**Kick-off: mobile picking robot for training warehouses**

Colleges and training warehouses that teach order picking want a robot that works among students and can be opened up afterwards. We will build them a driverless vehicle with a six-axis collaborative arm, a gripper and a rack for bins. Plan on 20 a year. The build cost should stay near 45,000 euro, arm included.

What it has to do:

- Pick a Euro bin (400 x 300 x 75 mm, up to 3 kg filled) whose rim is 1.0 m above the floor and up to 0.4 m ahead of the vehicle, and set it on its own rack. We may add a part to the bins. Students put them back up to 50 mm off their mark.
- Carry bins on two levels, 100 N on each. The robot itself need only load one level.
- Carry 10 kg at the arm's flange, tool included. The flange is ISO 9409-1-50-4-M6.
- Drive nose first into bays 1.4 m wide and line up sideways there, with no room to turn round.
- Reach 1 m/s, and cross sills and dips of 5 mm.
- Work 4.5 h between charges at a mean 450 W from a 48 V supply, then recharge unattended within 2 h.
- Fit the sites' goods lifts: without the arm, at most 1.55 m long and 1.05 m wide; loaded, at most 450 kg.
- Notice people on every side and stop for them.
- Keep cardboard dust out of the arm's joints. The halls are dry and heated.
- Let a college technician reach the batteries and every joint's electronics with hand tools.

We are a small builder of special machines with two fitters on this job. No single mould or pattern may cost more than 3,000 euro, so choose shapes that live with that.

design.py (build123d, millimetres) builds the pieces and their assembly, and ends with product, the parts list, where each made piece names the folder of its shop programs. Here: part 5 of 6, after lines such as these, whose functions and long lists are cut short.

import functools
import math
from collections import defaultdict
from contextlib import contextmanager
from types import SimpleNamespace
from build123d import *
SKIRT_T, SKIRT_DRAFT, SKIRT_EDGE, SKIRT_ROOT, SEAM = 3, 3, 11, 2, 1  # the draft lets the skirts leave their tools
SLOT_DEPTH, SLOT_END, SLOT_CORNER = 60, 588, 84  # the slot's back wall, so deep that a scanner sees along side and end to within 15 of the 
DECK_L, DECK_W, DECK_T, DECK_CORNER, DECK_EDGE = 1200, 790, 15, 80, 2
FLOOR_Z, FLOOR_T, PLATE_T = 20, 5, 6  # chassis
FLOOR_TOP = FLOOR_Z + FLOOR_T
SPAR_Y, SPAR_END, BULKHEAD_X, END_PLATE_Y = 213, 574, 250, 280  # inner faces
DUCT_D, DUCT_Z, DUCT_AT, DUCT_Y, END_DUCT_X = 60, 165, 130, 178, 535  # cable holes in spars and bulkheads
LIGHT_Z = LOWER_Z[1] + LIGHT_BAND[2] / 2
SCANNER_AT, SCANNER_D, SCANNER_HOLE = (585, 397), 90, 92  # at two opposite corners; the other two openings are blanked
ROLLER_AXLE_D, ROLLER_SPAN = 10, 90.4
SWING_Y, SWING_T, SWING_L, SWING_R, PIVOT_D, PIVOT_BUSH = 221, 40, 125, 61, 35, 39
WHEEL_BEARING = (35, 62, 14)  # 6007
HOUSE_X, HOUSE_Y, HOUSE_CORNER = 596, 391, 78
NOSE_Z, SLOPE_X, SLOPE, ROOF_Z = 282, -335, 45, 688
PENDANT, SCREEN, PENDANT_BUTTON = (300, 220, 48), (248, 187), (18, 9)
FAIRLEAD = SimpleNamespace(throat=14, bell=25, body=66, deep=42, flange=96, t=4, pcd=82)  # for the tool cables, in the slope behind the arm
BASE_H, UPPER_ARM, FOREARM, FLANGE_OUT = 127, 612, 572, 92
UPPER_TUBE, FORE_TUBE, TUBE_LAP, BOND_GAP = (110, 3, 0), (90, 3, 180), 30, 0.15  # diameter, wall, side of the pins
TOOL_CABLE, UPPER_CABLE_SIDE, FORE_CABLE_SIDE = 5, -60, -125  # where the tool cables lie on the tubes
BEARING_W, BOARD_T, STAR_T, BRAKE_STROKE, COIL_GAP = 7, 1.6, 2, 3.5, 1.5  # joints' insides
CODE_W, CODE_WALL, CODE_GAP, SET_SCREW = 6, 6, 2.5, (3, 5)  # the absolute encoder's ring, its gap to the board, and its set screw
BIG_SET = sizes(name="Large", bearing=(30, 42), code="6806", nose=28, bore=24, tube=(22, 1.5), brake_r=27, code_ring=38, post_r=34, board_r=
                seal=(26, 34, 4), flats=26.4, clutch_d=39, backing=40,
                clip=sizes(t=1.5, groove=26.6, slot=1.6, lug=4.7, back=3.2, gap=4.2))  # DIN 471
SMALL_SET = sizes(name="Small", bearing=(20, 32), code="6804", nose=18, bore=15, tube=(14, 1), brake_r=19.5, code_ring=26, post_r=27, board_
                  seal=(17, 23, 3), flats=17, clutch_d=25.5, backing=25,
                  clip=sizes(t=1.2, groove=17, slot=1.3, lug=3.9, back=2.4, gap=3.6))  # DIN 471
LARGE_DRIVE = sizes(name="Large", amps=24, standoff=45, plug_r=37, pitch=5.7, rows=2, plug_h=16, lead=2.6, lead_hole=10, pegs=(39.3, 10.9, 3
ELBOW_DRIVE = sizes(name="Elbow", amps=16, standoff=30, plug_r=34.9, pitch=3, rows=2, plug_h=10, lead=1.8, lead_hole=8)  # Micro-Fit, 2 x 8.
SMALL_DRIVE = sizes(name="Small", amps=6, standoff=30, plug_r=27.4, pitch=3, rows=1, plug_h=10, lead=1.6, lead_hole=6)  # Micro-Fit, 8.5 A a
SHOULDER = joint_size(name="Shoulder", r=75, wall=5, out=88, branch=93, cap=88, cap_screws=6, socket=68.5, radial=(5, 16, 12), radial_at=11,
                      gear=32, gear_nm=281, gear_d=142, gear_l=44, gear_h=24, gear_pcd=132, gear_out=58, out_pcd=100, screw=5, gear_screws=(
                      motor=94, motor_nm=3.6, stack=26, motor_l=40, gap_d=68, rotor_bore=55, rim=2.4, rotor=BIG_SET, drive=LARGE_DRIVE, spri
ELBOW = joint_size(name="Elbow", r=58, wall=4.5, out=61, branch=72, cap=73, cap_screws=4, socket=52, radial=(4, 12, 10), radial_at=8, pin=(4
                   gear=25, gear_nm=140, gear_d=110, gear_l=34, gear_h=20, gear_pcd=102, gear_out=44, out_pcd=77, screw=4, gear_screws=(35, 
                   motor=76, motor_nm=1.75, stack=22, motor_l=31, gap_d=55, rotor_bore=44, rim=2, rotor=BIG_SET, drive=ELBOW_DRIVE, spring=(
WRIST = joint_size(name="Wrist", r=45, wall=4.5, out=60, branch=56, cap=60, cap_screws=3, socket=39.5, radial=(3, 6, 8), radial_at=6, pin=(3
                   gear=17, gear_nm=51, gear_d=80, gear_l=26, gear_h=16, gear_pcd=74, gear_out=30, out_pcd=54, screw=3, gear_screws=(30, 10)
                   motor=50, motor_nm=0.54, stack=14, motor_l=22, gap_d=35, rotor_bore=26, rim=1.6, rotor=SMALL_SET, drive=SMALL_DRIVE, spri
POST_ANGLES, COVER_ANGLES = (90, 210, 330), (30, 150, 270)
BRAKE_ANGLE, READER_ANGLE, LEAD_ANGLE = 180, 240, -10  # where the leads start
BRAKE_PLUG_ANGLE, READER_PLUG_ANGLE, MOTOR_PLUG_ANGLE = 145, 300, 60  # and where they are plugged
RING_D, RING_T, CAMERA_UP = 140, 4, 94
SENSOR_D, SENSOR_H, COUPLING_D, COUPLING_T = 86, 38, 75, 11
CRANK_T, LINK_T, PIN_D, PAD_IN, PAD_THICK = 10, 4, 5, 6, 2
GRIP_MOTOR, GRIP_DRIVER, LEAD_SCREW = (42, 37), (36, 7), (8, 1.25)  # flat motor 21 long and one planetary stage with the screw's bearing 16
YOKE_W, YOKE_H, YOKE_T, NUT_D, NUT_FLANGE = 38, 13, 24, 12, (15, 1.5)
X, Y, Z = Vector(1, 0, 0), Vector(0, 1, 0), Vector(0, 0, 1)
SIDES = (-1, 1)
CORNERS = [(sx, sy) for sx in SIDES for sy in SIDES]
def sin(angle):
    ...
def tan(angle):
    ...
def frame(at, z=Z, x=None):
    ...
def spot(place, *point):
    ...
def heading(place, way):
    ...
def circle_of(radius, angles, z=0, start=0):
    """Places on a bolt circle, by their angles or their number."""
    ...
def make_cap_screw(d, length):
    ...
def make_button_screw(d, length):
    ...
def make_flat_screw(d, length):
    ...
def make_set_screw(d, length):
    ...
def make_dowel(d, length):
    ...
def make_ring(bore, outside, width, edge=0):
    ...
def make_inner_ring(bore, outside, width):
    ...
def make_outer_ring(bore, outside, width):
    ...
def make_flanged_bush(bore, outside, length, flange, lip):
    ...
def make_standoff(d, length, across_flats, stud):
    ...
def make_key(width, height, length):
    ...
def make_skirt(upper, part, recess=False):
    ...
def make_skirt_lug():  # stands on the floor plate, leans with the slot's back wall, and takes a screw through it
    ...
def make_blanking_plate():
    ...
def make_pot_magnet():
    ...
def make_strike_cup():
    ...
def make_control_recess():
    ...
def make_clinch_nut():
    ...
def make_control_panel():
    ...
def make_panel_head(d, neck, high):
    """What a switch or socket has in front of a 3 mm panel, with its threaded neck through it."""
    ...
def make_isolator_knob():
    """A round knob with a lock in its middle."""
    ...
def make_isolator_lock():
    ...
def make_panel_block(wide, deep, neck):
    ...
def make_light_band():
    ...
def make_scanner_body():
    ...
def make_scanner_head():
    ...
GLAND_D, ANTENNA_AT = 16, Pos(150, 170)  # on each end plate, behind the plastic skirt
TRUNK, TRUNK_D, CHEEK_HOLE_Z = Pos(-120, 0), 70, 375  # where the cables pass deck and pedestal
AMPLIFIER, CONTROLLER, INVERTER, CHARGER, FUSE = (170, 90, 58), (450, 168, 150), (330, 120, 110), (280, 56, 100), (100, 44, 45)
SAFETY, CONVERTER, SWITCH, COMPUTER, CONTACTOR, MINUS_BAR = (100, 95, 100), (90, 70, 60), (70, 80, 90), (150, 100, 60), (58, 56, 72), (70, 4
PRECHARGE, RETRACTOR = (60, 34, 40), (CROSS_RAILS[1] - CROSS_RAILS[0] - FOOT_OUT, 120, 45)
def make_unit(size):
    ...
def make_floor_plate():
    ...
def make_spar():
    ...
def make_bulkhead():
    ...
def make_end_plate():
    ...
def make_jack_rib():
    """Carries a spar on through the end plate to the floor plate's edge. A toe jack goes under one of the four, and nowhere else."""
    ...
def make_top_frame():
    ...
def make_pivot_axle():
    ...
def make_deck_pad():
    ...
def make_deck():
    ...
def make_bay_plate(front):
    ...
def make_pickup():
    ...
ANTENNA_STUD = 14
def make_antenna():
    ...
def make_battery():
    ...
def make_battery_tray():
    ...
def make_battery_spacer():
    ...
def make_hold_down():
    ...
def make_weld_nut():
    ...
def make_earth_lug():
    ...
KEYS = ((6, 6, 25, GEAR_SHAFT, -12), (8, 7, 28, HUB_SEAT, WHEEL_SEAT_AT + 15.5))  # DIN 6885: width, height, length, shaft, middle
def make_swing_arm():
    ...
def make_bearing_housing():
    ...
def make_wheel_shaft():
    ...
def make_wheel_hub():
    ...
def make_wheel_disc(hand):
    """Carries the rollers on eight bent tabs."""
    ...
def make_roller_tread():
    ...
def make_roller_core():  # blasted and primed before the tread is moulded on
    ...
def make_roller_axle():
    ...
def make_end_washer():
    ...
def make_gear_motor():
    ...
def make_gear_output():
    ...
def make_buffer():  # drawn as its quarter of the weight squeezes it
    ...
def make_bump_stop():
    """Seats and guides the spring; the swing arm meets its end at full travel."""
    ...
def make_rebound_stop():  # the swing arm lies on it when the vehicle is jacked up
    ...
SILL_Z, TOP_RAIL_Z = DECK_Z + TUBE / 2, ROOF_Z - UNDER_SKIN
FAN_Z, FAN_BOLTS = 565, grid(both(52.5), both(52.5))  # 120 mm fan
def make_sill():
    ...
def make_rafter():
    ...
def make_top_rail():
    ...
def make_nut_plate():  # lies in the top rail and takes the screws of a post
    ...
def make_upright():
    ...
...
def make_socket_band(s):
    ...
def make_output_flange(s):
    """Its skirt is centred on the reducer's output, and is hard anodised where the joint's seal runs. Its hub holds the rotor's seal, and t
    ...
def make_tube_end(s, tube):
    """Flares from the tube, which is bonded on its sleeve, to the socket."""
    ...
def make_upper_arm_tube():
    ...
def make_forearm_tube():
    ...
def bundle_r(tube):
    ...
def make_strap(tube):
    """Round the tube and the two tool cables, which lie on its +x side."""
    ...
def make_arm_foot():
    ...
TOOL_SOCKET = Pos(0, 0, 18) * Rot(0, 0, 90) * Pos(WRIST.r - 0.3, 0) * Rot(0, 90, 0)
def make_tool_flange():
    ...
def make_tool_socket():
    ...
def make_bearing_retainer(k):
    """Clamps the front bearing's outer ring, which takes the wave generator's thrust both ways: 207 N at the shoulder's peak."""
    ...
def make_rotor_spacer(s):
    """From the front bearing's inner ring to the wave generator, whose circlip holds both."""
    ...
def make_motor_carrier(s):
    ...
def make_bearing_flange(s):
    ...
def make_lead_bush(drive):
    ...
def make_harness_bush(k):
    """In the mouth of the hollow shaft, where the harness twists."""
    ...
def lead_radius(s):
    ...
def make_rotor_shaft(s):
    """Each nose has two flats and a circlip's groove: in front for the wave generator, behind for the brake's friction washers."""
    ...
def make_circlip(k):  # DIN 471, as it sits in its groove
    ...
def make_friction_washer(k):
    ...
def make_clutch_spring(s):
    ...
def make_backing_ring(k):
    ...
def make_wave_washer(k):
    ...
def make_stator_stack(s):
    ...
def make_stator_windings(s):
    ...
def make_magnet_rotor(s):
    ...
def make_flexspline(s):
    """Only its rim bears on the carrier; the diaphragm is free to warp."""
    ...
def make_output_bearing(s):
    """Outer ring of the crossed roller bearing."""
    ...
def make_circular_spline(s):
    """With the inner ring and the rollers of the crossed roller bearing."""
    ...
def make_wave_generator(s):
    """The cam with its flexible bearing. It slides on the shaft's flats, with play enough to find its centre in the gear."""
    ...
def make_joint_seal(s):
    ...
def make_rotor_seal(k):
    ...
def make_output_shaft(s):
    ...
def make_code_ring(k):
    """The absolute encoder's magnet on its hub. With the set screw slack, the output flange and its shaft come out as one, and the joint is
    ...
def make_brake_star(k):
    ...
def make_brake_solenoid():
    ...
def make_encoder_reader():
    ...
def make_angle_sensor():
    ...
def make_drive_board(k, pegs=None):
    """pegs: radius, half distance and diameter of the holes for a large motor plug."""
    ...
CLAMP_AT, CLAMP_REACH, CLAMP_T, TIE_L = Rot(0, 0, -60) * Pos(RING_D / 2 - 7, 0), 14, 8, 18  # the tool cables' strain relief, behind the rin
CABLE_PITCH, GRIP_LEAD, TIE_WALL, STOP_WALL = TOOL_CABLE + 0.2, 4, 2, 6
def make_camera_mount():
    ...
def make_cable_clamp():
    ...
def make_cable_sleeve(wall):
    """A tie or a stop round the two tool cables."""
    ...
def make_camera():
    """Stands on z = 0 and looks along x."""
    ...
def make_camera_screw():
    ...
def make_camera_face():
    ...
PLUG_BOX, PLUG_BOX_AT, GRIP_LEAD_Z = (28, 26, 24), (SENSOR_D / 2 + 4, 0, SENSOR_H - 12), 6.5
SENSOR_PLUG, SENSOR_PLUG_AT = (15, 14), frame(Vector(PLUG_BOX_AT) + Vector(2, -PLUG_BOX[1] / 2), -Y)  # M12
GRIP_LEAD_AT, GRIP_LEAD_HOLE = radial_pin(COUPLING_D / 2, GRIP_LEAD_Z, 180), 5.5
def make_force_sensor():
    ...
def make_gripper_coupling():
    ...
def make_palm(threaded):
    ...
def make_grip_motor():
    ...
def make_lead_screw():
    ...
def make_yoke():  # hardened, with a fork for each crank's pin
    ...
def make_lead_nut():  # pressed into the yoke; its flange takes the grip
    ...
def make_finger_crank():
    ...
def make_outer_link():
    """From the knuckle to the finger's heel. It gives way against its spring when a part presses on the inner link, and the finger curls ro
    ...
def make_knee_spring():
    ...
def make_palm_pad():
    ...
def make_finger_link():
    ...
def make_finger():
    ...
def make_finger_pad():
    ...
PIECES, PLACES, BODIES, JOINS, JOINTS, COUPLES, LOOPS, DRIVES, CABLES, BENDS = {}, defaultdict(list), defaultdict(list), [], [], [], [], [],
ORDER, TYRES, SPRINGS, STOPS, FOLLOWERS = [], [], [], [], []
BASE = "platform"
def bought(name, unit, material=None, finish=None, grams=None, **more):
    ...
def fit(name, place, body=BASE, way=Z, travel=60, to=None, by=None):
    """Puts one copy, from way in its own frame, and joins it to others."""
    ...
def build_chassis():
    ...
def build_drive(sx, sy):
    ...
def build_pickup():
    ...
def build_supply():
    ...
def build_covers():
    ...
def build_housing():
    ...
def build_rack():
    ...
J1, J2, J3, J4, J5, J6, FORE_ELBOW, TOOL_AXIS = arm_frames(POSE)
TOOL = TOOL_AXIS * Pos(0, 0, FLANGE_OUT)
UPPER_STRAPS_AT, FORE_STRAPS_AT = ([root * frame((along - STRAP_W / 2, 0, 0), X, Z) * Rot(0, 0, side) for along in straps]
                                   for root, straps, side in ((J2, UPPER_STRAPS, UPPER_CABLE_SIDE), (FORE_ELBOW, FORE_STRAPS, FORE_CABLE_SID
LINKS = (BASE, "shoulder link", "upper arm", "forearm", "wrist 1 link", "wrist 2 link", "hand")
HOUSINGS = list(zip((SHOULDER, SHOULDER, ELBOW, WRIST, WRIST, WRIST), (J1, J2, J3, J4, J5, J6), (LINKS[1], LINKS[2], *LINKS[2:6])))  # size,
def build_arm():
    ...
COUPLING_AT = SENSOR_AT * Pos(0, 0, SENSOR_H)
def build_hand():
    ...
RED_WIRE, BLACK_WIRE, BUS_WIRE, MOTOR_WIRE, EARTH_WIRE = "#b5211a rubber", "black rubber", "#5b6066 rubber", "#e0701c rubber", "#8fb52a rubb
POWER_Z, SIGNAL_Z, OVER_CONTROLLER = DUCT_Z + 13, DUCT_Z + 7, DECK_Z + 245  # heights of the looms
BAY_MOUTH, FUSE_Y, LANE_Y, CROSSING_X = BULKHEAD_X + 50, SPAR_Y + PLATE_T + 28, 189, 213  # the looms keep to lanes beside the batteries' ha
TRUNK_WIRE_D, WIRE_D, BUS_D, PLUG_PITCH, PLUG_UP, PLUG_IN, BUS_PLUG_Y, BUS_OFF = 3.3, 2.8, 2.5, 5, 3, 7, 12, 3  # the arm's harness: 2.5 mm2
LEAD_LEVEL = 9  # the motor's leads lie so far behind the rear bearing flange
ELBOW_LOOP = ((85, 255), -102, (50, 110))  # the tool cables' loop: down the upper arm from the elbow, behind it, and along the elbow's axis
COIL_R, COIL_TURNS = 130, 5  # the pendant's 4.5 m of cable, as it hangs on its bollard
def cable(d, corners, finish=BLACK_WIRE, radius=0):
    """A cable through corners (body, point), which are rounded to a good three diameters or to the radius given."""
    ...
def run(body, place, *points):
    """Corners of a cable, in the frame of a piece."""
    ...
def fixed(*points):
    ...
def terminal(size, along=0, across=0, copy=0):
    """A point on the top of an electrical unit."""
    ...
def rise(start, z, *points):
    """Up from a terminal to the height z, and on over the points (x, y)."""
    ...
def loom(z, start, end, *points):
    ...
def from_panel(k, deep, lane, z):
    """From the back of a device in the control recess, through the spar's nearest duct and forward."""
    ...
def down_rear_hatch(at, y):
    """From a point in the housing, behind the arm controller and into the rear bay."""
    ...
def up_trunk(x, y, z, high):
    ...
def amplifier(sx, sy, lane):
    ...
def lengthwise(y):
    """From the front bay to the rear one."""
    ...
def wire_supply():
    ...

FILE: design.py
def wire_network():
    """The computer drives the wheels over a field bus from amplifier to amplifier, and reaches all else through the switch."""
    port = lambda k: terminal(SWITCH, 14 * (k % 4) - 21, -12 - 16 * (k // 4))
    cable(5, loom(SIGNAL_Z, terminal(COMPUTER, -45, 30), amplifier(1, 1, 0), (BAY_MOUTH, LANE_Y), (DUCT_AT, LANE_Y)), BUS_WIRE)
    cable(5, loom(SIGNAL_Z - 12, amplifier(1, 1, -34), amplifier(-1, 1, 34)), BUS_WIRE)
    cable(5, loom(SIGNAL_Z - 12, amplifier(-1, 1, 17), amplifier(-1, -1, 17)), BUS_WIRE)
    cable(5, loom(SIGNAL_Z - 12, amplifier(-1, -1, 34), amplifier(1, -1, -34)), BUS_WIRE)
    cable(5, loom(SIGNAL_Z, port(0), terminal(COMPUTER, 30, 30), *lengthwise(LANE_Y + 5)), BUS_WIRE)
    cable(5, loom(SIGNAL_Z, port(1), terminal(SAFETY, 35, 0)), BUS_WIRE)
    for k in (0, 1):
        cable(5, from_panel(2 + k, 14, 12 * k - 6, SIGNAL_Z) + rise(port(2 + k), SIGNAL_Z)[::-1], BUS_WIRE)
    for k, side in enumerate(SIDES):
        inward, across = Vector(-side, -side, 0).normalized(), lengthwise(LANE_Y - 5) * (side > 0)
        for end, up in ((terminal(SAFETY, 18 * side, 10), 0), (port(4 + k), 8)):
            plug, x = Vector(side * SCANNER_AT[0], side * SCANNER_AT[1], FLOOR_TOP + 25 + up) + inward * SCANNER_D / 2, side * (END_DUCT_X + up)
            lead = fixed(plug, plug + inward * 12, *[(x, side * y, z) for y, z in ((290, plug.Z), (290, SIGNAL_Z), (LANE_Y - 5, SIGNAL_Z))])
            cable(5, lead + rise(end, SIGNAL_Z, *across)[::-1], BUS_WIRE)
        stud = PLACES["Antenna"][1 - k] * Pos(0, 0, -ANTENNA_STUD)
        cable(3, run(BASE, stud, (0, 0, 0), (0, 0, -25)) + rise(terminal(SWITCH, 20 * side, 22), stud.position.Z, *lengthwise(LANE_Y + 10) * (side > 0))[::-1])
    for start, y, side in ((terminal(SAFETY, 20), -20, -1), (port(6), 0, 1)):
        duct = [(x, side * (DUCT_Y - 10)) for x in (-BAY_MOUTH, -CROSSING_X)]
        riser = up_trunk(-15, y, SIGNAL_Z, 290) + fixed((30, y, OVER_CONTROLLER))
        cable(5, rise(start, SIGNAL_Z, *duct) + riser + rise(terminal(CONTROLLER, 0, 40 - 15 * side), OVER_CONTROLLER)[::-1], BUS_WIRE)


def wire_controls():
    cable(5, loom(SIGNAL_Z, terminal(CONVERTER, -30, 20), terminal(SAFETY, 35, 30)))
    cable(5, loom(SIGNAL_Z - 15, terminal(CONVERTER, 30, 20), terminal(SWITCH, 0, 10)))
    cable(5, loom(POWER_Z, terminal(CONVERTER, 30, -20), terminal(COMPUTER, 45, 30), *lengthwise(LANE_Y + 4)))
    for k, (sx, sy) in enumerate(CORNERS):
        y = sy * (LANE_Y + 3 * sx)
        cable(5, loom(SIGNAL_Z, terminal(SAFETY, 7 * k - 14, -30), amplifier(sx, sy, -sx * 15), (-BAY_MOUTH, y), (sx * (DUCT_AT - 15), y)), BUS_WIRE)
    for k, coil in enumerate((terminal(CONTACTOR, 0, 15), terminal(CONTACTOR, 0, 15, 1), terminal(PRECHARGE))):
        cable(4, loom(SIGNAL_Z, terminal(SAFETY, 20 + 8 * k, -30), coil, *lengthwise(-LANE_Y - 4 * k)), BUS_WIRE)
    cable(5, from_panel(1, 45, -16, SIGNAL_Z) + rise(terminal(SAFETY, -35, -30), SIGNAL_Z)[::-1], BUS_WIRE)
    for k, (name, up, deep) in enumerate((("Emergency stop", 0, 48), ("Brake release", 0, 48), ("Charging socket", 6, 33), ("Charging socket", -6, 33))):  # the socket's contacts, then its poles
        y = 6 * k - LANE_Y
        end = rise(terminal(SAFETY, -35, 15 * k), SIGNAL_Z, *lengthwise(y)) if k < 3 else rise(terminal(CHARGER, -28), SIGNAL_Z, (CROSSING_X, y), (BAY_MOUTH, y))
        cable(5, down_rear_hatch(spot(PLACES[name + " block"][-1], 0, up, -deep), y) + end[::-1], BUS_WIRE)
    status_y = 12 - DUCT_Y
    cable(4, loom(POWER_Z, terminal(CHARGER), terminal(SAFETY, -18, 30), (CROSSING_X, status_y), (-BAY_MOUTH, status_y)), BUS_WIRE)
    for sx, unit in ((-1, SAFETY), (1, COMPUTER)):
        lead = fixed(*[(sx * x, 0, z) for x, z in ((SLOT_END + SKIRT_ROOT, LIGHT_Z), (SPAR_END - 12, LIGHT_Z), (SPAR_END - 12, SIGNAL_Z))])
        cable(4, lead + rise(terminal(unit, 0, -30 * sx), SIGNAL_Z)[::-1], BUS_WIRE)
    cable(3, run(BASE, REAR_PLACE, (60, FAN_Z, 15), (95, FAN_Z, 15)) + rise(terminal(CONTROLLER, -90, -60), FAN_Z)[::-1])


def wire_pendant():
    pendant, gland = PLACES["Teach pendant"][0] * Pos(120, PENDANT_UP - PENDANT[1], 30), REAR_PLACE * PENDANT_GLAND
    cable(PENDANT_CABLE, run(BASE, gland, (0, 0, -20), (0, 0, 50)) + rise(terminal(CONTROLLER, 180, -60), gland.position.Z)[::-1])
    centre = frame((HOUSE_X + BOLLARD_L - 5, 0, TOP_RAIL_Z + (BOLLARD_D + PENDANT_CABLE) / 2 - COIL_R), X, Y)
    turns = [centre * Rot(0, 0, -90 * k) * Pos(COIL_R, 0, -k * (PENDANT_CABLE + 0.4) / 4) for k in range(4 * COIL_TURNS + 1)]
    through = [(pendant.position, heading(pendant, -Y)), *[(p.position, heading(p, -Y)) for p in turns], (spot(gland, 0, -170, -30), Y),
               (spot(gland, -50, -80, -60), Z), (spot(gland, 0, 0, -70), -X), (spot(gland, 0, 0, -20), -X)]
    CABLES.append({"d": PENDANT_CABLE, "finish": BLACK_WIRE, "through": [[BASE, tuple(at), tuple(way)] for at, way in through]})


def inner_mouth(k):
    return k.board_hole / 2 + 8


def outer_mouth(k):
    return k.board_r - 3


def shaft_end(s, at, body, wire):
    """From a plug on the cap side of a joint's board into its hollow shaft."""
    z, mouth, (x, y) = s.seat + s.board_z - BOARD_T - PLUG_UP, inner_mouth(s.rotor), wire
    return run(body, at, (-mouth - PLUG_IN, y, z) if y else (x, -mouth, z), (x, y, z))


def branch_end(s, at, body, wire):
    """From a plug on the motor side of a joint's board, past the motor and into the branch, with a bow that lets the board be plugged outside the housing."""
    z, (x, y) = s.seat + s.board_z + PLUG_UP, wire
    mouth, start = (outer_mouth(s.rotor), -y) if y else (outer_mouth(s.rotor) - 2, BUS_PLUG_Y)
    past = max(outer_mouth(s.rotor) + 7, s.motor / 2 + 11)
    return run(body, at, (mouth - PLUG_IN * bool(y), start, z), (past, start, z), (past, 0.45 * s.socket - y, 0.4 * z), (past, -y, -x))


def wire_joint(s, at, body):
    """Each lead lies in an arc under the board, long enough for it to be plugged outside the housing."""
    k, seat = s.rotor, at * Pos(0, 0, s.seat)
    arc = lambda *points: [(body, spot(seat * Rot(0, 0, angle), r, 0, z)) for r, angle, z in points]
    drive, phases = s.drive, [(n, row) for row in range(s.drive.rows) for n in ((-1, 0, 1), (1, 0, -1))[row]]
    for strand, (n, row) in zip(circle_of(drive.lead / 2 / sin(180 / len(phases)), len(phases), start=120), phases):
        start, level = Rot(0, 0, LEAD_ANGLE) * Pos(lead_radius(s), 0) * strand, s.back - LEAD_LEVEL - row * drive.lead
        pin = Rot(0, 0, MOTOR_PLUG_ANGLE) * Pos(drive.plug_r + (row - (drive.rows - 1) / 2) * drive.pitch, n * drive.pitch)
        bow = arc((k.post_r + 8 + n * drive.lead, (LEAD_ANGLE + MOTOR_PLUG_ANGLE) / 2, level))
        cable(drive.lead, run(body, seat * start, (0, 0, s.carrier_end + 2 + COIL_GAP), (0, 0, level)) + bow + run(body, seat * pin, (0, 0, level), (0, 0, s.board_z + drive.plug_h)), MOTOR_WIRE)
    high, low, bend = s.back - 3, s.back - 14, POST_ANGLES[0] + 15
    cable(1.5, arc((k.brake_r, BRAKE_ANGLE - math.degrees(6 / k.brake_r), high), (k.post_r, BRAKE_PLUG_ANGLE - 5, high), (k.post_r, bend, high), (k.post_r, bend, low),
                   (k.post_r, BRAKE_PLUG_ANGLE, low), (k.post_r, BRAKE_PLUG_ANGLE, s.board_z + 5)))
    level = s.back - 5.5
    cable(1.5, arc((k.code_ring / 2 + 4.6, READER_ANGLE, level), (k.post_r + 3, READER_ANGLE + 10, level), (k.post_r, READER_PLUG_ANGLE, level), (k.post_r, READER_PLUG_ANGLE, s.board_z + 5)), BUS_WIRE)


def wire_arm():
    for j in HOUSINGS:
        wire_joint(*j)
    for wire, thick, d, finish in (((0, -PLUG_PITCH / 2), TRUNK_WIRE_D, WIRE_D, RED_WIRE), ((0, PLUG_PITCH / 2), TRUNK_WIRE_D, WIRE_D, BLACK_WIRE), ((BUS_OFF, 0), BUS_D, BUS_D, BUS_WIRE)):
        shaft, branch = ([end(*j, wire) for j in HOUSINGS] for end in (shaft_end, branch_end))
        behind = run(BASE, J1, (*wire, BASE_H + 70))
        cable(thick, shaft[0] + behind + rise(terminal(CONTROLLER, 45 + 3 * wire[1], 50), OVER_CONTROLLER)[::-1], finish)
        cable(thick, branch[0] + shaft[1][::-1], finish)
        cable(thick, branch[1] + branch[2][::-1], finish)
        cable(d, shaft[2] + run(LINKS[3], FORE_ELBOW, (*wire, 0)) + branch[3][::-1], finish)
        for k in (3, 4):
            cable(d, shaft[k] + branch[k + 1][::-1], finish)
    socket = TOOL_AXIS * Pos(0, 0, WRIST.out) * TOOL_SOCKET
    cable(BUS_D, shaft[5] + run("hand", socket, (0, 0, 0.3 - WRIST.r), (0, 0, -8)), BUS_WIRE)
    cable(GRIP_LEAD, run("hand", COUPLING_AT, *[(-r, 0, z) for r, z in ((GRIP_DRIVER[0] / 2, GRIP_LEAD_Z), (90, GRIP_LEAD_Z), (90, -28), (SENSOR_D / 2, -28))]), radius=17)


def wire_tool():
    """The camera's cable and that of sensor and gripper, outside the arm. The wrist's loop has 900 of slack, a turn round each of its three joints;
    the elbow's loop, behind the upper arm, is 550 long from strap to strap, of which the far end of its range takes 480. For base and shoulder,
    a retractor under the roof pays out 1100 more through the fairlead, and draws it in again until the stop lies in the bell."""
    clamp, gland = TOOL * CLAMP_AT * Pos(CLAMP_REACH, 0, 0), FAIRLEAD_AT
    (top, bottom), rear, (near, far) = ELBOW_LOOP
    stop_z = BELL_CENTRE[1] + math.sqrt(FAIRLEAD.bell ** 2 - (BELL_CENTRE[0] - (CABLE_PITCH + TOOL_CABLE) / 2 - STOP_WALL) ** 2)
    ties = [("hand", clamp * Pos(0, 0, -TIE_L - 24)), (LINKS[4], J5 * Pos(-35, -56, 0)), (LINKS[3], J4 * frame((20, -140, -215), X, -Z)), (BASE, gland * Pos(0, 0, 110)),
            (LINKS[2], J3 * frame(((top + bottom) / 2, rear, near), X, Y))]
    for body, place in ties:
        fit(bought("Cable tie", f"hook and loop cable tie {TIE_L} wide", "fabric", "black fabric", 1), place, body, way="wound")
    fit(bought("Cable stop", "split rubber cable stop for two 5 mm cables", "rubber EPDM", "black rubber", 6), gland * Pos(0, 0, stop_z), way="opened")
    retractor = PLACES["Cable retractor"][0]
    for side in SIDES:
        y = side * CABLE_PITCH / 2
        tied = [run(body, place, (0, y, TIE_L / 2)) for body, place in ties]
        along = lambda body, tube, strap, z: run(body, strap, (bundle_r(tube), y, z))
        plug = (CAMERA_UP, (CLAMP_AT * Pos(CLAMP_REACH, y)).position.Y) if side > 0 else tuple(spot(SENSOR_PLUG_AT, 0, 0, SENSOR_PLUG[1]))[:2]
        level = RING_T + PLUG_BOX_AT[2]
        hand = run("hand", TOOL, (*plug, level)) + run("hand", clamp, (0, y, level)) + tied[0] + run("hand", clamp, (0, y, -67))
        wrist = run(LINKS[5], J6, (-25, 62 - y, -45)) + run(LINKS[4], J5, (-35, y - 56, 43)) + tied[1] + run(LINKS[4], J5, (-35, y - 56, -62), (25, y - 66, -62), (35, y - 66, 25))
        slack = run(LINKS[3], J4, (65, y - 55, -20), (30, y - 65, -95), (-25, y - 75, -140), (-25, y - 140, -215)) + tied[2]
        slack += run(LINKS[3], J4, (100, y - 140, -215), (135, y - 80, -130), (85, y - 55, -70))
        forearm = along(LINKS[3], FORE_TUBE, FORE_STRAPS_AT[-1], 45) + along(LINKS[3], FORE_TUBE, FORE_STRAPS_AT[0], -28)
        elbow = run(LINKS[2], J3, (top, rear, far - y), (bottom - y, rear, far - y), (bottom - y, rear, near + y)) + tied[4] + run(LINKS[2], J3, (top, rear, near + y))
        upper = along(LINKS[2], UPPER_TUBE, UPPER_STRAPS_AT[-1], 42) + along(LINKS[2], UPPER_TUBE, UPPER_STRAPS_AT[0], -25)
        shoulder = run(LINKS[2], J2, (125, 110 + y, 130)) + run(BASE, gland, (0, y, 190)) + tied[3] + run(BASE, gland, (0, y, stop_z + TIE_L / 2), (0, y, BELL_CENTRE[1] - FAIRLEAD.bell * tan(SLOPE / 2)))
        inlet, outlet = (Vector(spot(retractor, end * RETRACTOR[0] / 2, -y, 0).X, TOOL_GLAND[1] + y, shoulder[-1][1].Z) for end in SIDES)
        cable(TOOL_CABLE, hand + wrist + slack + forearm + elbow + upper + shoulder + fixed(inlet), radius=24)
        behind = fixed(outlet, outlet + X * 40, outlet + Vector(40, 0, -70))
        if side > 0:
            cable(TOOL_CABLE, behind[:-1] + down_rear_hatch(behind[-1][1], -40) + rise(terminal(COMPUTER, 0, 10), SIGNAL_Z)[::-1])
        else:
            cable(TOOL_CABLE, behind[:-1] + rise(terminal(CONTROLLER, 90, -60), OVER_CONTROLLER, tuple(behind[-1][1])[:2])[::-1])


def build_robot():
    BODIES[BASE] = []
    build_chassis()
    build_pickup()
    for sx, sy in CORNERS:
        build_drive(sx, sy)
    for stage in (build_supply, build_covers, build_housing, build_rack, build_arm, build_hand, wire_supply, wire_network, wire_controls, wire_pendant, wire_arm, wire_tool):
        stage()


if __name__ == "__main__":
    build_robot()
    assembly = Compound(children=[
        *[place * make_floor_plate() for place in PLACES["Floor plate"]],  # Floor plate
        *[place * make_weld_nut() for place in PLACES["Weld nut"]],  # Weld nut
        *[place * make_rebound_stop() for place in PLACES["Rebound stop"]],  # Rebound stop
        *[place * make_spar() for place in PLACES["Spar"]],  # Spar
        *[place * make_bulkhead() for place in PLACES["Bulkhead"]],  # Bulkhead
        *[place * make_end_plate() for place in PLACES["End plate"]],  # End plate
        *[place * make_jack_rib() for place in PLACES["Jack rib"]],  # Jack rib
        *[place * make_pivot_axle() for place in PLACES["Pivot axle"]],  # Pivot axle
        *[place * make_top_frame() for place in PLACES["Top frame"]],  # Top frame
        *[place * make_deck_pad() for place in PLACES["Deck pad"]],  # Deck pad
        *[place * make_skirt_lug() for place in PLACES["Skirt lug"]],  # Skirt lug
        *[place * make_swing_arm() for place in PLACES["Swing arm"]],  # Swing arm
        *[place * make_flanged_bush(PIVOT_D + 0.15, PIVOT_BUSH + 0.08, 16, 47, 2) for place in PLACES["Pivot bush"]],  # Pivot bush
        *[place * make_bearing_housing() for place in PLACES["Bearing housing"]],  # Bearing housing
        *[place * make_wheel_shaft() for place in PLACES["Wheel shaft"]],  # Wheel shaft
        *[place * make_inner_ring(*WHEEL_BEARING) for place in PLACES["Bearing 6007 inner ring"]],  # Bearing 6007 inner ring
        *[place * make_outer_ring(*WHEEL_BEARING) for place in PLACES["Bearing 6007 outer ring"]],  # Bearing 6007 outer ring
        *[place * make_key(*KEYS[0][:3]) for place in PLACES["Key 6x25"]],  # Key 6x25
        *[place * make_key(*KEYS[1][:3]) for place in PLACES["Key 8x28"]],  # Key 8x28
        *[place * make_gear_motor() for place in PLACES["Wheel gear motor"]],  # Wheel gear motor
        *[place * make_gear_output() for place in PLACES["Wheel gear output"]],  # Wheel gear output
        *[place * make_wheel_hub() for place in PLACES["Wheel hub"]],  # Wheel hub
        *[place * make_wheel_disc(1) for place in PLACES["Right-hand wheel disc"]],  # Right-hand wheel disc
        *[place * make_roller_core() for place in PLACES["Roller core"]],  # Roller core
        *[place * make_roller_tread() for place in PLACES["Roller tread"]],  # Roller tread
        *[place * make_flanged_bush(ROLLER_AXLE_D + 0.05, ROLLER_AXLE_D + 2.06, 12, 18, 1) for place in PLACES["Roller bush"]],  # Roller bush
        *[place * make_roller_axle() for place in PLACES["Roller axle"]],  # Roller axle
        *[place * make_end_washer() for place in PLACES["End washer"]],  # End washer
        *[place * make_bump_stop() for place in PLACES["Bump stop"]],  # Bump stop
        *[place * make_buffer() for place in PLACES["Rubber spring"]],  # Rubber spring
        *[place * make_wheel_disc(-1) for place in PLACES["Left-hand wheel disc"]],  # Left-hand wheel disc
        *[place * make_pickup() for place in PLACES["Charging pickup"]],  # Charging pickup
        *[place * make_unit(CHARGER) for place in PLACES["Charge controller"]],  # Charge controller
        *[place * make_unit(MINUS_BAR) for place in PLACES["Minus bar"]],  # Minus bar
        *[place * make_earth_lug() for place in PLACES["Earth lug"]],  # Earth lug
        *[place * make_grommet(GLAND_D, PLATE_T) for place in PLACES["Grommet 16x6"]],  # Grommet 16x6
        *[place * make_grommet(DUCT_D, PLATE_T) for place in PLACES["Grommet 60x6"]],  # Grommet 60x6
        *[place * make_antenna() for place in PLACES["Antenna"]],  # Antenna
        *[place * make_gland_nut() for place in PLACES["Antenna nut"]],  # Antenna nut
        *[place * make_unit(AMPLIFIER) for place in PLACES["Servo amplifier"]],  # Servo amplifier
        *[place * make_unit(FUSE) for place in PLACES["Fuse box"]],  # Fuse box
        *[place * make_bay_plate(True) for place in PLACES["Front electrical plate"]],  # Front electrical plate
        *[place * make_unit(SAFETY) for place in PLACES["Safety controller"]],  # Safety controller
        *[place * make_unit(CONVERTER) for place in PLACES["Converter"]],  # Converter
        *[place * make_unit(SWITCH) for place in PLACES["Network switch"]],  # Network switch
        *[place * make_bay_plate(False) for place in PLACES["Rear electrical plate"]],  # Rear electrical plate
        *[place * make_unit(COMPUTER) for place in PLACES["Navigation computer"]],  # Navigation computer
        *[place * make_unit(CONTACTOR) for place in PLACES["Contactor"]],  # Contactor
        *[place * make_unit(PRECHARGE) for place in PLACES["Precharge module"]],  # Precharge module
        *[place * make_battery_tray() for place in PLACES["Battery tray"]],  # Battery tray
        *[place * make_battery() for place in PLACES["Battery"]],  # Battery
        *[place * make_battery_spacer() for place in PLACES["Battery spacer"]],  # Battery spacer
        *[place * make_hold_down() for place in PLACES["Battery hold-down"]],  # Battery hold-down
        *[place * make_scanner_body() for place in PLACES["Scanner body"]],  # Scanner body
        *[place * make_scanner_head() for place in PLACES["Scanner head"]],  # Scanner head
        *[place * make_pot_magnet() for place in PLACES["Pot magnet"]],  # Pot magnet
        *[place * make_control_recess() for place in PLACES["Control recess"]],  # Control recess
        *[place * make_clinch_nut() for place in PLACES["Clinch nut"]],  # Clinch nut
        *[place * make_control_panel() for place in PLACES["Control panel"]],  # Control panel
        *[place * make_isolator_knob() for place in PLACES["Isolator head"]],  # Isolator head
        *[place * make_isolator_lock() for place in PLACES["Isolator lock"]],  # Isolator lock
        *[place * make_panel_block(44, 50, 22) for place in PLACES["Isolator block"]],  # Isolator block
        *[place * make_panel_head(38, 22, 30) for place in PLACES["Emergency stop head"]],  # Emergency stop head
        *[place * make_panel_block(36, 45, 22) for place in PLACES["Emergency stop block"]],  # Emergency stop block
        *[place * make_panel_head(16, 14, 12) for place in PLACES["Service socket head"]],  # Service socket head
        *[place * make_panel_block(20, 14, 14) for place in PLACES["Service socket block"]],  # Service socket block
        *[place * make_deck() for place in PLACES["Deck"]],  # Deck
        *[place * make_grommet(TRUNK_D, DECK_T) for place in PLACES["Grommet 70x15"]],  # Grommet 70x15
        *[place * make_skirt(False, "right-hand corner") for place in PLACES["Lower right-hand corner skirt"]],  # Lower right-hand corner skirt
        *[place * make_strike_cup() for place in PLACES["Strike cup"]],  # Strike cup
        *[place * make_skirt(True, "right-hand corner") for place in PLACES["Upper right-hand corner skirt"]],  # Upper right-hand corner skirt
        *[place * make_skirt(False, "left-hand corner") for place in PLACES["Lower left-hand corner skirt"]],  # Lower left-hand corner skirt
        *[place * make_blanking_plate() for place in PLACES["Blanking plate"]],  # Blanking plate
        *[place * make_skirt(True, "left-hand corner") for place in PLACES["Upper left-hand corner skirt"]],  # Upper left-hand corner skirt
        *[place * make_skirt(True, "end") for place in PLACES["Upper end skirt"]],  # Upper end skirt
        *[place * make_skirt(True, "side", True) for place in PLACES["Control side skirt"]],  # Control side skirt
        *[place * make_skirt(False, "end") for place in PLACES["Lower end skirt"]],  # Lower end skirt
        *[place * make_light_band() for place in PLACES["Light band"]],  # Light band

        *[place * make_skirt(False, "side") for place in PLACES["Lower side skirt"]],  # Lower side skirt
        *[place * make_skirt(True, "side") for place in PLACES["Upper side skirt"]],  # Upper side skirt
        *[place * make_ring(5.3, 10, 1.2) for place in PLACES["Rubber washer"]],  # Rubber washer
        *[place * make_pedestal_sole() for place in PLACES["Pedestal sole"]],  # Pedestal sole
        *[place * make_pedestal_cheek() for place in PLACES["Pedestal cheek"]],  # Pedestal cheek
        *[place * make_arm_plate() for place in PLACES["Arm plate"]],  # Arm plate
        *[place * make_unit(CONTROLLER) for place in PLACES["Arm controller"]],  # Arm controller
        *[place * make_unit(INVERTER) for place in PLACES["Inverter"]],  # Inverter
        *[place * make_sill() for place in PLACES["Sill"]],  # Sill
        *[place * make_upright() for place in PLACES["Upright"]],  # Upright
        *[place * make_top_rail() for place in PLACES["Top rail"]],  # Top rail
        *[place * make_rafter() for place in PLACES["Rafter"]],  # Rafter
        *[place * make_cross_rail() for place in PLACES["Cross rail"]],  # Cross rail
        *[place * make_unit(RETRACTOR) for place in PLACES["Cable retractor"]],  # Cable retractor
        *[place * make_nut_plate() for place in PLACES["Nut plate"]],  # Nut plate
        *[place * make_batten() for place in PLACES["Batten"]],  # Batten
        *[place * make_rear_panel() for place in PLACES["Rear panel"]],  # Rear panel
        *[place * make_fan() for place in PLACES["Fan"]],  # Fan
        *[place * make_bollard() for place in PLACES["Bollard"]],  # Bollard
        *[place * make_panel_head(24, 22, 14) for place in PLACES["Brake release head"]],  # Brake release head
        *[place * make_panel_block(36, 45, 22) for place in PLACES["Brake release block"]],  # Brake release block
        *[place * make_panel_head(26, 22, 16) for place in PLACES["Charging socket head"]],  # Charging socket head
        *[place * make_panel_block(30, 30, 22) for place in PLACES["Charging socket block"]],  # Charging socket block
        *[place * make_cable_gland() for place in PLACES["Cable gland"]],  # Cable gland
        *[place * make_gland_nut() for place in PLACES["Gland nut"]],  # Gland nut
        *[place * make_nose_cover() for place in PLACES["Nose cover"]],  # Nose cover
        *[place * make_roof() for place in PLACES["Roof"]],  # Roof
        *[place * make_fairlead() for place in PLACES["Fairlead"]],  # Fairlead
        *[place * make_side_panel() for place in PLACES["Side panel"]],  # Side panel
        *[place * make_post() for place in PLACES["Post"]],  # Post
        *[place * make_slot_nut() for place in PLACES["Slot nut"]],  # Slot nut
        *[place * make_angle_bracket() for place in PLACES["Angle bracket"]],  # Angle bracket
        *[place * make_bracket_cap() for place in PLACES["Bracket cap"]],  # Bracket cap
        *[place * make_swivel_bracket() for place in PLACES["Swivel bracket"]],  # Swivel bracket
        *[place * make_end_cap(2) for place in PLACES["End cap 40x80"]],  # End cap 40x80
        *[place * make_shelf_spreader() for place in PLACES["Shelf spreader"]],  # Shelf spreader
        *[place * make_shelf_panel() for place in PLACES["Shelf panel"]],  # Shelf panel
        *[place * make_wedge_strip() for place in PLACES["Wedge strip"]],  # Wedge strip
        *[place * make_shelf_rail() for place in PLACES["Shelf rail"]],  # Shelf rail
        *[place * make_end_cap(1) for place in PLACES["End cap 40x40"]],  # End cap 40x40
        *[place * make_pendant_holder() for place in PLACES["Pendant holder"]],  # Pendant holder
        *[place * make_pendant() for place in PLACES["Teach pendant"]],  # Teach pendant
        *[place * make_pendant_screen() for place in PLACES["Pendant screen"]],  # Pendant screen
        *[place * make_pendant_button() for place in PLACES["Pendant button"]],  # Pendant button
        *[place * make_clamp_knob() for place in PLACES["Clamping knob"]],  # Clamping knob
        *[place * make_knob_cap() for place in PLACES["Knob cap"]],  # Knob cap
        *[place * make_bin_stop() for place in PLACES["Bin stop"]],  # Bin stop
        *[place * make_bin() for place in PLACES["Bin"]],  # Bin
        *[place * make_bin_handle() for place in PLACES["Bin handle"]],  # Bin handle
        *[place * make_ring(6, INSERT_D, INSERT_L) for place in PLACES["Threaded insert"]],  # Threaded insert
        *[place * make_marker() for place in PLACES["Marker"]],  # Marker
        *[place * make_arm_foot() for place in PLACES["Arm foot"]],  # Arm foot
        *[place * make_joint_housing(SHOULDER) for place in PLACES["Shoulder housing"]],  # Shoulder housing
        *[place * make_motor_carrier(SHOULDER) for place in PLACES["Shoulder motor carrier"]],  # Shoulder motor carrier
        *[place * make_stator_stack(SHOULDER) for place in PLACES["Shoulder stator"]],  # Shoulder stator
        *[place * make_stator_windings(SHOULDER) for place in PLACES["Shoulder windings"]],  # Shoulder windings
        *[place * make_rotor_shaft(SHOULDER) for place in PLACES["Shoulder rotor shaft"]],  # Shoulder rotor shaft
        *[place * make_magnet_rotor(SHOULDER) for place in PLACES["Shoulder magnet rotor"]],  # Shoulder magnet rotor
        *[place * make_inner_ring(*BIG_SET.bearing, BEARING_W) for place in PLACES["Bearing 6806 inner ring"]],  # Bearing 6806 inner ring
        *[place * make_outer_ring(*BIG_SET.bearing, BEARING_W) for place in PLACES["Bearing 6806 outer ring"]],  # Bearing 6806 outer ring
        *[place * make_bearing_flange(SHOULDER) for place in PLACES["Shoulder bearing flange"]],  # Shoulder bearing flange
        *[place * make_rotor_spacer(SHOULDER) for place in PLACES["Shoulder rotor spacer"]],  # Shoulder rotor spacer
        *[place * make_clutch_spring(SHOULDER) for place in PLACES["Shoulder clutch spring"]],  # Shoulder clutch spring
        *[place * make_lead_bush(LARGE_DRIVE) for place in PLACES["Large lead bush"]],  # Large lead bush
        *[place * make_harness_bush(BIG_SET) for place in PLACES["Large harness bush"]],  # Large harness bush
        *[place * make_wave_washer(BIG_SET) for place in PLACES["Large wave washer"]],  # Large wave washer
        *[place * make_bearing_retainer(BIG_SET) for place in PLACES["Large bearing retainer"]],  # Large bearing retainer
        *[place * make_backing_ring(BIG_SET) for place in PLACES["Large backing ring"]],  # Large backing ring
        *[place * make_rotor_seal(BIG_SET) for place in PLACES["Large rotor seal"]],  # Large rotor seal
        *[place * make_ring(BIG_SET.bearing[0] + 0.08, BIG_SET.code_ring, 6) for place in PLACES["Large motor encoder ring"]],  # Large motor encoder ring
        *[place * make_encoder_reader() for place in PLACES["Motor encoder reader"]],  # Motor encoder reader
        *[place * make_brake_solenoid() for place in PLACES["Brake solenoid"]],  # Brake solenoid
        *[place * make_dowel(4, 11) for place in PLACES["Brake pin"]],  # Brake pin
        *[place * make_friction_washer(BIG_SET) for place in PLACES["Large friction washer"]],  # Large friction washer
        *[place * make_brake_star(BIG_SET) for place in PLACES["Large brake star"]],  # Large brake star
        *[place * make_circlip(BIG_SET) for place in PLACES["Circlip 28"]],  # Circlip 28
        *[place * make_ring(BIG_SET.tube[0] + 0.2, BIG_SET.bore + 0.06, 8) for place in PLACES["Large shaft bush"]],  # Large shaft bush
        *[place * make_flexspline(SHOULDER) for place in PLACES["Shoulder flexspline"]],  # Shoulder flexspline
        *[place * make_output_bearing(SHOULDER) for place in PLACES["Shoulder crossed roller ring"]],  # Shoulder crossed roller ring
        *[place * make_circular_spline(SHOULDER) for place in PLACES["Shoulder circular spline"]],  # Shoulder circular spline
        *[place * make_wave_generator(SHOULDER) for place in PLACES["Shoulder wave generator"]],  # Shoulder wave generator
        *[place * make_joint_seal(SHOULDER) for place in PLACES["Shoulder joint seal"]],  # Shoulder joint seal
        *[place * make_output_flange(SHOULDER) for place in PLACES["Shoulder output flange"]],  # Shoulder output flange
        *[place * make_output_shaft(SHOULDER) for place in PLACES["Shoulder output shaft"]],  # Shoulder output shaft
        *[place * make_code_ring(BIG_SET) for place in PLACES["Large absolute encoder ring"]],  # Large absolute encoder ring
        *[place * make_drive_board(BIG_SET, LARGE_DRIVE.pegs) for place in PLACES["Large drive board"]],  # Large drive board
        *[place * make_angle_sensor() for place in PLACES["Angle sensor"]],  # Angle sensor
        *[place * make_cap_gasket(SHOULDER) for place in PLACES["Shoulder cap gasket"]],  # Shoulder cap gasket
        *[place * make_joint_cap(SHOULDER) for place in PLACES["Shoulder cap"]],  # Shoulder cap
        *[place * make_socket_band(SHOULDER) for place in PLACES["Shoulder black band"]],  # Shoulder black band
        *[place * make_socket_band(SHOULDER) for place in PLACES["Shoulder grey band"]],  # Shoulder grey band
        *[place * make_upper_arm_tube() for place in PLACES["Upper arm tube"]],  # Upper arm tube
        *[place * make_tube_end(SHOULDER, UPPER_TUBE) for place in PLACES["Upper arm tube shoulder end"]],  # Upper arm tube shoulder end
        *[place * make_tube_end(ELBOW, UPPER_TUBE) for place in PLACES["Upper arm tube elbow end"]],  # Upper arm tube elbow end
        *[place * make_strap(UPPER_TUBE) for place in PLACES["Upper arm tube strap"]],  # Upper arm tube strap
        *[place * make_joint_housing(ELBOW) for place in PLACES["Elbow housing"]],  # Elbow housing
        *[place * make_motor_carrier(ELBOW) for place in PLACES["Elbow motor carrier"]],  # Elbow motor carrier
        *[place * make_stator_stack(ELBOW) for place in PLACES["Elbow stator"]],  # Elbow stator
        *[place * make_stator_windings(ELBOW) for place in PLACES["Elbow windings"]],  # Elbow windings
        *[place * make_rotor_shaft(ELBOW) for place in PLACES["Elbow rotor shaft"]],  # Elbow rotor shaft
        *[place * make_magnet_rotor(ELBOW) for place in PLACES["Elbow magnet rotor"]],  # Elbow magnet rotor
        *[place * make_bearing_flange(ELBOW) for place in PLACES["Elbow bearing flange"]],  # Elbow bearing flange
        *[place * make_rotor_spacer(ELBOW) for place in PLACES["Elbow rotor spacer"]],  # Elbow rotor spacer
        *[place * make_clutch_spring(ELBOW) for place in PLACES["Elbow clutch spring"]],  # Elbow clutch spring
        *[place * make_flexspline(ELBOW) for place in PLACES["Elbow flexspline"]],  # Elbow flexspline
        *[place * make_output_bearing(ELBOW) for place in PLACES["Elbow crossed roller ring"]],  # Elbow crossed roller ring
        *[place * make_circular_spline(ELBOW) for place in PLACES["Elbow circular spline"]],  # Elbow circular spline
        *[place * make_wave_generator(ELBOW) for place in PLACES["Elbow wave generator"]],  # Elbow wave generator
        *[place * make_joint_seal(ELBOW) for place in PLACES["Elbow joint seal"]],  # Elbow joint seal
        *[place * make_output_flange(ELBOW) for place in PLACES["Elbow output flange"]],  # Elbow output flange
        *[place * make_output_shaft(ELBOW) for place in PLACES["Elbow output shaft"]],  # Elbow output shaft
        *[place * make_lead_bush(ELBOW_DRIVE) for place in PLACES["Elbow lead bush"]],  # Elbow lead bush
        *[place * make_drive_board(BIG_SET) for place in PLACES["Elbow drive board"]],  # Elbow drive board
        *[place * make_cap_gasket(ELBOW) for place in PLACES["Elbow cap gasket"]],  # Elbow cap gasket
        *[place * make_joint_cap(ELBOW) for place in PLACES["Elbow cap"]],  # Elbow cap
        *[place * make_socket_band(ELBOW) for place in PLACES["Elbow black band"]],  # Elbow black band
        *[place * make_forearm_elbow() for place in PLACES["Forearm elbow"]],  # Forearm elbow
        *[place * make_socket_band(ELBOW) for place in PLACES["Elbow grey band"]],  # Elbow grey band
        *[place * make_forearm_tube() for place in PLACES["Forearm tube"]],  # Forearm tube
        *[place * make_tube_end(ELBOW, FORE_TUBE) for place in PLACES["Forearm tube elbow end"]],  # Forearm tube elbow end
        *[place * make_tube_end(WRIST, FORE_TUBE) for place in PLACES["Forearm tube wrist end"]],  # Forearm tube wrist end
        *[place * make_strap(FORE_TUBE) for place in PLACES["Forearm tube strap"]],  # Forearm tube strap
        *[place * make_joint_housing(WRIST) for place in PLACES["Wrist housing"]],  # Wrist housing
        *[place * make_motor_carrier(WRIST) for place in PLACES["Wrist motor carrier"]],  # Wrist motor carrier
        *[place * make_stator_stack(WRIST) for place in PLACES["Wrist stator"]],  # Wrist stator
        *[place * make_stator_windings(WRIST) for place in PLACES["Wrist windings"]],  # Wrist windings
        *[place * make_rotor_shaft(WRIST) for place in PLACES["Wrist rotor shaft"]],  # Wrist rotor shaft
        *[place * make_magnet_rotor(WRIST) for place in PLACES["Wrist magnet rotor"]],  # Wrist magnet rotor
        *[place * make_inner_ring(*SMALL_SET.bearing, BEARING_W) for place in PLACES["Bearing 6804 inner ring"]],  # Bearing 6804 inner ring
        *[place * make_outer_ring(*SMALL_SET.bearing, BEARING_W) for place in PLACES["Bearing 6804 outer ring"]],  # Bearing 6804 outer ring
        *[place * make_bearing_flange(WRIST) for place in PLACES["Wrist bearing flange"]],  # Wrist bearing flange
        *[place * make_rotor_spacer(WRIST) for place in PLACES["Wrist rotor spacer"]],  # Wrist rotor spacer
        *[place * make_clutch_spring(WRIST) for place in PLACES["Wrist clutch spring"]],  # Wrist clutch spring
        *[place * make_lead_bush(SMALL_DRIVE) for place in PLACES["Small lead bush"]],  # Small lead bush
        *[place * make_harness_bush(SMALL_SET) for place in PLACES["Small harness bush"]],  # Small harness bush
        *[place * make_wave_washer(SMALL_SET) for place in PLACES["Small wave washer"]],  # Small wave washer
        *[place * make_bearing_retainer(SMALL_SET) for place in PLACES["Small bearing retainer"]],  # Small bearing retainer
        *[place * make_backing_ring(SMALL_SET) for place in PLACES["Small backing ring"]],  # Small backing ring
        *[place * make_rotor_seal(SMALL_SET) for place in PLACES["Small rotor seal"]],  # Small rotor seal
        *[place * make_ring(SMALL_SET.bearing[0] + 0.08, SMALL_SET.code_ring, 6) for place in PLACES["Small motor encoder ring"]],  # Small motor encoder ring
        *[place * make_friction_washer(SMALL_SET) for place in PLACES["Small friction washer"]],  # Small friction washer
        *[place * make_brake_star(SMALL_SET) for place in PLACES["Small brake star"]],  # Small brake star
        *[place * make_circlip(SMALL_SET) for place in PLACES["Circlip 18"]],  # Circlip 18
        *[place * make_ring(SMALL_SET.tube[0] + 0.2, SMALL_SET.bore + 0.06, 8) for place in PLACES["Small shaft bush"]],  # Small shaft bush
        *[place * make_flexspline(WRIST) for place in PLACES["Wrist flexspline"]],  # Wrist flexspline
        *[place * make_output_bearing(WRIST) for place in PLACES["Wrist crossed roller ring"]],  # Wrist crossed roller ring
        *[place * make_circular_spline(WRIST) for place in PLACES["Wrist circular spline"]],  # Wrist circular spline
        *[place * make_wave_generator(WRIST) for place in PLACES["Wrist wave generator"]],  # Wrist wave generator
        *[place * make_joint_seal(WRIST) for place in PLACES["Wrist joint seal"]],  # Wrist joint seal
        *[place * make_output_flange(WRIST) for place in PLACES["Wrist output flange"]],  # Wrist output flange
        *[place * make_output_shaft(WRIST) for place in PLACES["Wrist output shaft"]],  # Wrist output shaft
        *[place * make_code_ring(SMALL_SET) for place in PLACES["Small absolute encoder ring"]],  # Small absolute encoder ring
        *[place * make_drive_board(SMALL_SET) for place in PLACES["Small drive board"]],  # Small drive board
        *[place * make_cap_gasket(WRIST) for place in PLACES["Wrist cap gasket"]],  # Wrist cap gasket
        *[place * make_joint_cap(WRIST) for place in PLACES["Wrist cap"]],  # Wrist cap
        *[place * make_socket_band(WRIST) for place in PLACES["Wrist black band"]],  # Wrist black band
        *[place * make_socket_band(WRIST) for place in PLACES["Wrist grey band"]],  # Wrist grey band
        *[place * make_tool_flange() for place in PLACES["Tool flange"]],  # Tool flange
        *[place * make_tool_socket() for place in PLACES["Tool socket"]],  # Tool socket
        *[place * make_camera_mount() for place in PLACES["Camera mount"]],  # Camera mount
        *[place * make_camera() for place in PLACES["Camera"]],  # Camera
        *[place * make_camera_face() for place in PLACES["Camera face"]],  # Camera face
        *[place * make_camera_screw() for place in PLACES["Camera screw"]],  # Camera screw
        *[place * make_cable_clamp() for place in PLACES["Cable clamp"]],  # Cable clamp
        *[place * make_force_sensor() for place in PLACES["Force sensor"]],  # Force sensor
        *[place * make_dowel(5, 4) for place in PLACES["Status lamp"]],  # Status lamp
        *[place * make_ring(TOOL_CABLE, *SENSOR_PLUG, 0.8) for place in PLACES["Sensor plug"]],  # Sensor plug
        *[place * make_palm(True) for place in PLACES["Rear palm half"]],  # Rear palm half
        *[place * make_grip_motor() for place in PLACES["Grip motor"]],  # Grip motor
        *[place * make_lead_screw() for place in PLACES["Lead screw"]],  # Lead screw
        *[place * make_yoke() for place in PLACES["Yoke"]],  # Yoke
        *[place * make_lead_nut() for place in PLACES["Lead nut"]],  # Lead nut
        *[place * make_finger_crank() for place in PLACES["Finger crank"]],  # Finger crank
        *[place * make_dowel(PIN_D, YOKE_T) for place in PLACES["Crank pin"]],  # Crank pin
        *[place * make_palm(False) for place in PLACES["Front palm half"]],  # Front palm half
        *[place * make_palm_pad() for place in PLACES["Palm pad"]],  # Palm pad
        *[place * make_outer_link() for place in PLACES["Outer link"]],  # Outer link
        *[place * make_knee_spring() for place in PLACES["Knee spring"]],  # Knee spring
        *[place * make_finger() for place in PLACES["Finger"]],  # Finger
        *[place * make_finger_pad() for place in PLACES["Finger pad"]],  # Finger pad
        *[place * make_finger_link() for place in PLACES["Finger link"]],  # Finger link
        *[place * make_gripper_coupling() for place in PLACES["Gripper coupling"]],  # Gripper coupling
        *[place * make_flanged_bush(GRIP_LEAD, GRIP_LEAD_HOLE + 0.2, 19.5, 7.5, 0.8) for place in PLACES["Gripper lead bush"]],  # Gripper lead bush
        *[place * make_cable_sleeve(TIE_WALL) for place in PLACES["Cable tie"]],  # Cable tie
        *[place * make_cable_sleeve(STOP_WALL) for place in PLACES["Cable stop"]],  # Cable stop
        *[place * make_cap_screw(8, 60) for place in PLACES["Cap screw M8x60"]],  # Cap screw M8x60
        *[place * make_button_screw(6, 16) for place in PLACES["Button screw M6x16"]],  # Button screw M6x16
        *[place * make_flat_screw(10, 25) for place in PLACES["Flat screw M10x25"]],  # Flat screw M10x25
        *[place * make_button_screw(8, 16) for place in PLACES["Button screw M8x16"]],  # Button screw M8x16
        *[place * make_flat_screw(5, 12) for place in PLACES["Flat screw M5x12"]],  # Flat screw M5x12
        *[place * make_button_screw(5, 8) for place in PLACES["Button screw M5x8"]],  # Button screw M5x8
        *[place * make_button_screw(5, 10) for place in PLACES["Button screw M5x10"]],  # Button screw M5x10
        *[place * make_standoff(5, 10, 8, 5) for place in PLACES["Standoff M5x10"]],  # Standoff M5x10
        *[place * make_button_screw(5, 12) for place in PLACES["Button screw M5x12"]],  # Button screw M5x12
        *[place * make_cap_screw(8, 140) for place in PLACES["Cap screw M8x140"]],  # Cap screw M8x140
        *[place * make_standoff(5, 50, 8, 5) for place in PLACES["Standoff M5x50"]],  # Standoff M5x50
        *[place * make_flat_screw(4, 12) for place in PLACES["Flat screw M4x12"]],  # Flat screw M4x12
        *[place * make_flat_screw(10, 30) for place in PLACES["Flat screw M10x30"]],  # Flat screw M10x30
        *[place * make_cap_screw(10, 25) for place in PLACES["Cap screw M10x25"]],  # Cap screw M10x25
        *[place * make_cap_screw(8, 16) for place in PLACES["Cap screw M8x16"]],  # Cap screw M8x16
        *[place * make_button_screw(4, 10) for place in PLACES["Button screw M4x10"]],  # Button screw M4x10
        *[place * make_button_screw(4, 12) for place in PLACES["Button screw M4x12"]],  # Button screw M4x12
        *[place * make_button_screw(8, 20) for place in PLACES["Button screw M8x20"]],  # Button screw M8x20
        *[place * make_button_screw(8, 25) for place in PLACES["Button screw M8x25"]],  # Button screw M8x25
        *[place * make_button_screw(6, 20) for place in PLACES["Button screw M6x20"]],  # Button screw M6x20
        *[place * make_dowel(8, 24) for place in PLACES["Dowel 8x24"]],  # Dowel 8x24
        *[place * make_dowel(4, 10) for place in PLACES["Dowel 4x10"]],  # Dowel 4x10
        *[place * make_dowel(4, 8) for place in PLACES["Dowel 4x8"]],  # Dowel 4x8
        *[place * make_dowel(3, 8) for place in PLACES["Dowel 3x8"]],  # Dowel 3x8
        *[place * make_cap_screw(8, 30) for place in PLACES["Cap screw M8x30"]],  # Cap screw M8x30
        *[place * make_cap_screw(2.5, 12) for place in PLACES["Cap screw M2.5x12"]],  # Cap screw M2.5x12
        *[place * make_cap_screw(2, 6) for place in PLACES["Cap screw M2x6"]],  # Cap screw M2x6
        *[place * make_standoff(3, SMALL_DRIVE.standoff, 5.5, 6) for place in PLACES["Standoff M3x30"]],  # Standoff M3x30
        *[place * make_standoff(3, LARGE_DRIVE.standoff, 5.5, 6) for place in PLACES["Standoff M3x45"]],  # Standoff M3x45
        *[place * make_flat_screw(2.5, 10) for place in PLACES["Flat screw M2.5x10"]],  # Flat screw M2.5x10
        *[place * make_set_screw(*SET_SCREW) for place in PLACES["Set screw M3x5"]],  # Set screw M3x5
        *[place * make_cap_screw(5, 45) for place in PLACES["Cap screw M5x45"]],  # Cap screw M5x45
        *[place * make_cap_screw(5, 16) for place in PLACES["Cap screw M5x16"]],  # Cap screw M5x16
        *[place * make_cap_screw(3, 6) for place in PLACES["Cap screw M3x6"]],  # Cap screw M3x6
        *[place * make_cap_screw(3, 12) for place in PLACES["Cap screw M3x12"]],  # Cap screw M3x12
        *[place * make_cap_screw(4, 35) for place in PLACES["Cap screw M4x35"]],  # Cap screw M4x35
        *[place * make_cap_screw(4, 12) for place in PLACES["Cap screw M4x12"]],  # Cap screw M4x12
        *[place * make_flat_screw(4, 10) for place in PLACES["Flat screw M4x10"]],  # Flat screw M4x10
        *[place * make_cap_screw(3, 30) for place in PLACES["Cap screw M3x30"]],  # Cap screw M3x30
        *[place * make_cap_screw(3, 10) for place in PLACES["Cap screw M3x10"]],  # Cap screw M3x10
        *[place * make_flat_screw(3, 8) for place in PLACES["Flat screw M3x8"]],  # Flat screw M3x8
        *[place * make_flat_screw(3, 10) for place in PLACES["Flat screw M3x10"]],  # Flat screw M3x10
        *[place * make_dowel(6, 14) for place in PLACES["Dowel 6x14"]],  # Dowel 6x14
        *[place * make_cap_screw(6, 20) for place in PLACES["Cap screw M6x20"]],  # Cap screw M6x20
        *[place * make_dowel(5, 20) for place in PLACES["Dowel 5x20"]],  # Dowel 5x20
        *[place * make_cap_screw(4, 25) for place in PLACES["Cap screw M4x25"]],  # Cap screw M4x25
        *[place * make_dowel(5, 30) for place in PLACES["Dowel 5x30"]],  # Dowel 5x30
        *[place * make_dowel(5, 40) for place in PLACES["Dowel 5x40"]],  # Dowel 5x40
        *[place * make_flat_screw(4, 16) for place in PLACES["Flat screw M4x16"]],  # Flat screw M4x16
        *[place * make_cap_screw(4, 16) for place in PLACES["Cap screw M4x16"]],  # Cap screw M4x16
    ])

    product = {
        "name": "Mobile manipulator with Mecanum platform and six-axis collaborative arm",
        "yearly": 20,
        "pieces": PIECES,
        "bodies": dict(BODIES),
        "joins": JOINS,
        "joints": JOINTS,
        "loops": LOOPS,
        "couples": COUPLES,
        "drives": DRIVES,
        "stops": STOPS,
        "followers": FOLLOWERS,
        "springs": SPRINGS,
        "bends": BENDS,
        "rolls": {"along": [-1, 0, 0], "wheels": TYRES},
        "tools": [{"on": "Tool flange-1", "at": tuple(TOOL.position), "payload_kg": 10}],  # with the hand's 1.5 kg; a bin that is carried by its ledge may weigh 3 kg
        "carries": [{"on": [f"Shelf panel-{k}"], "newtons": 100} for k in (1, 2)],
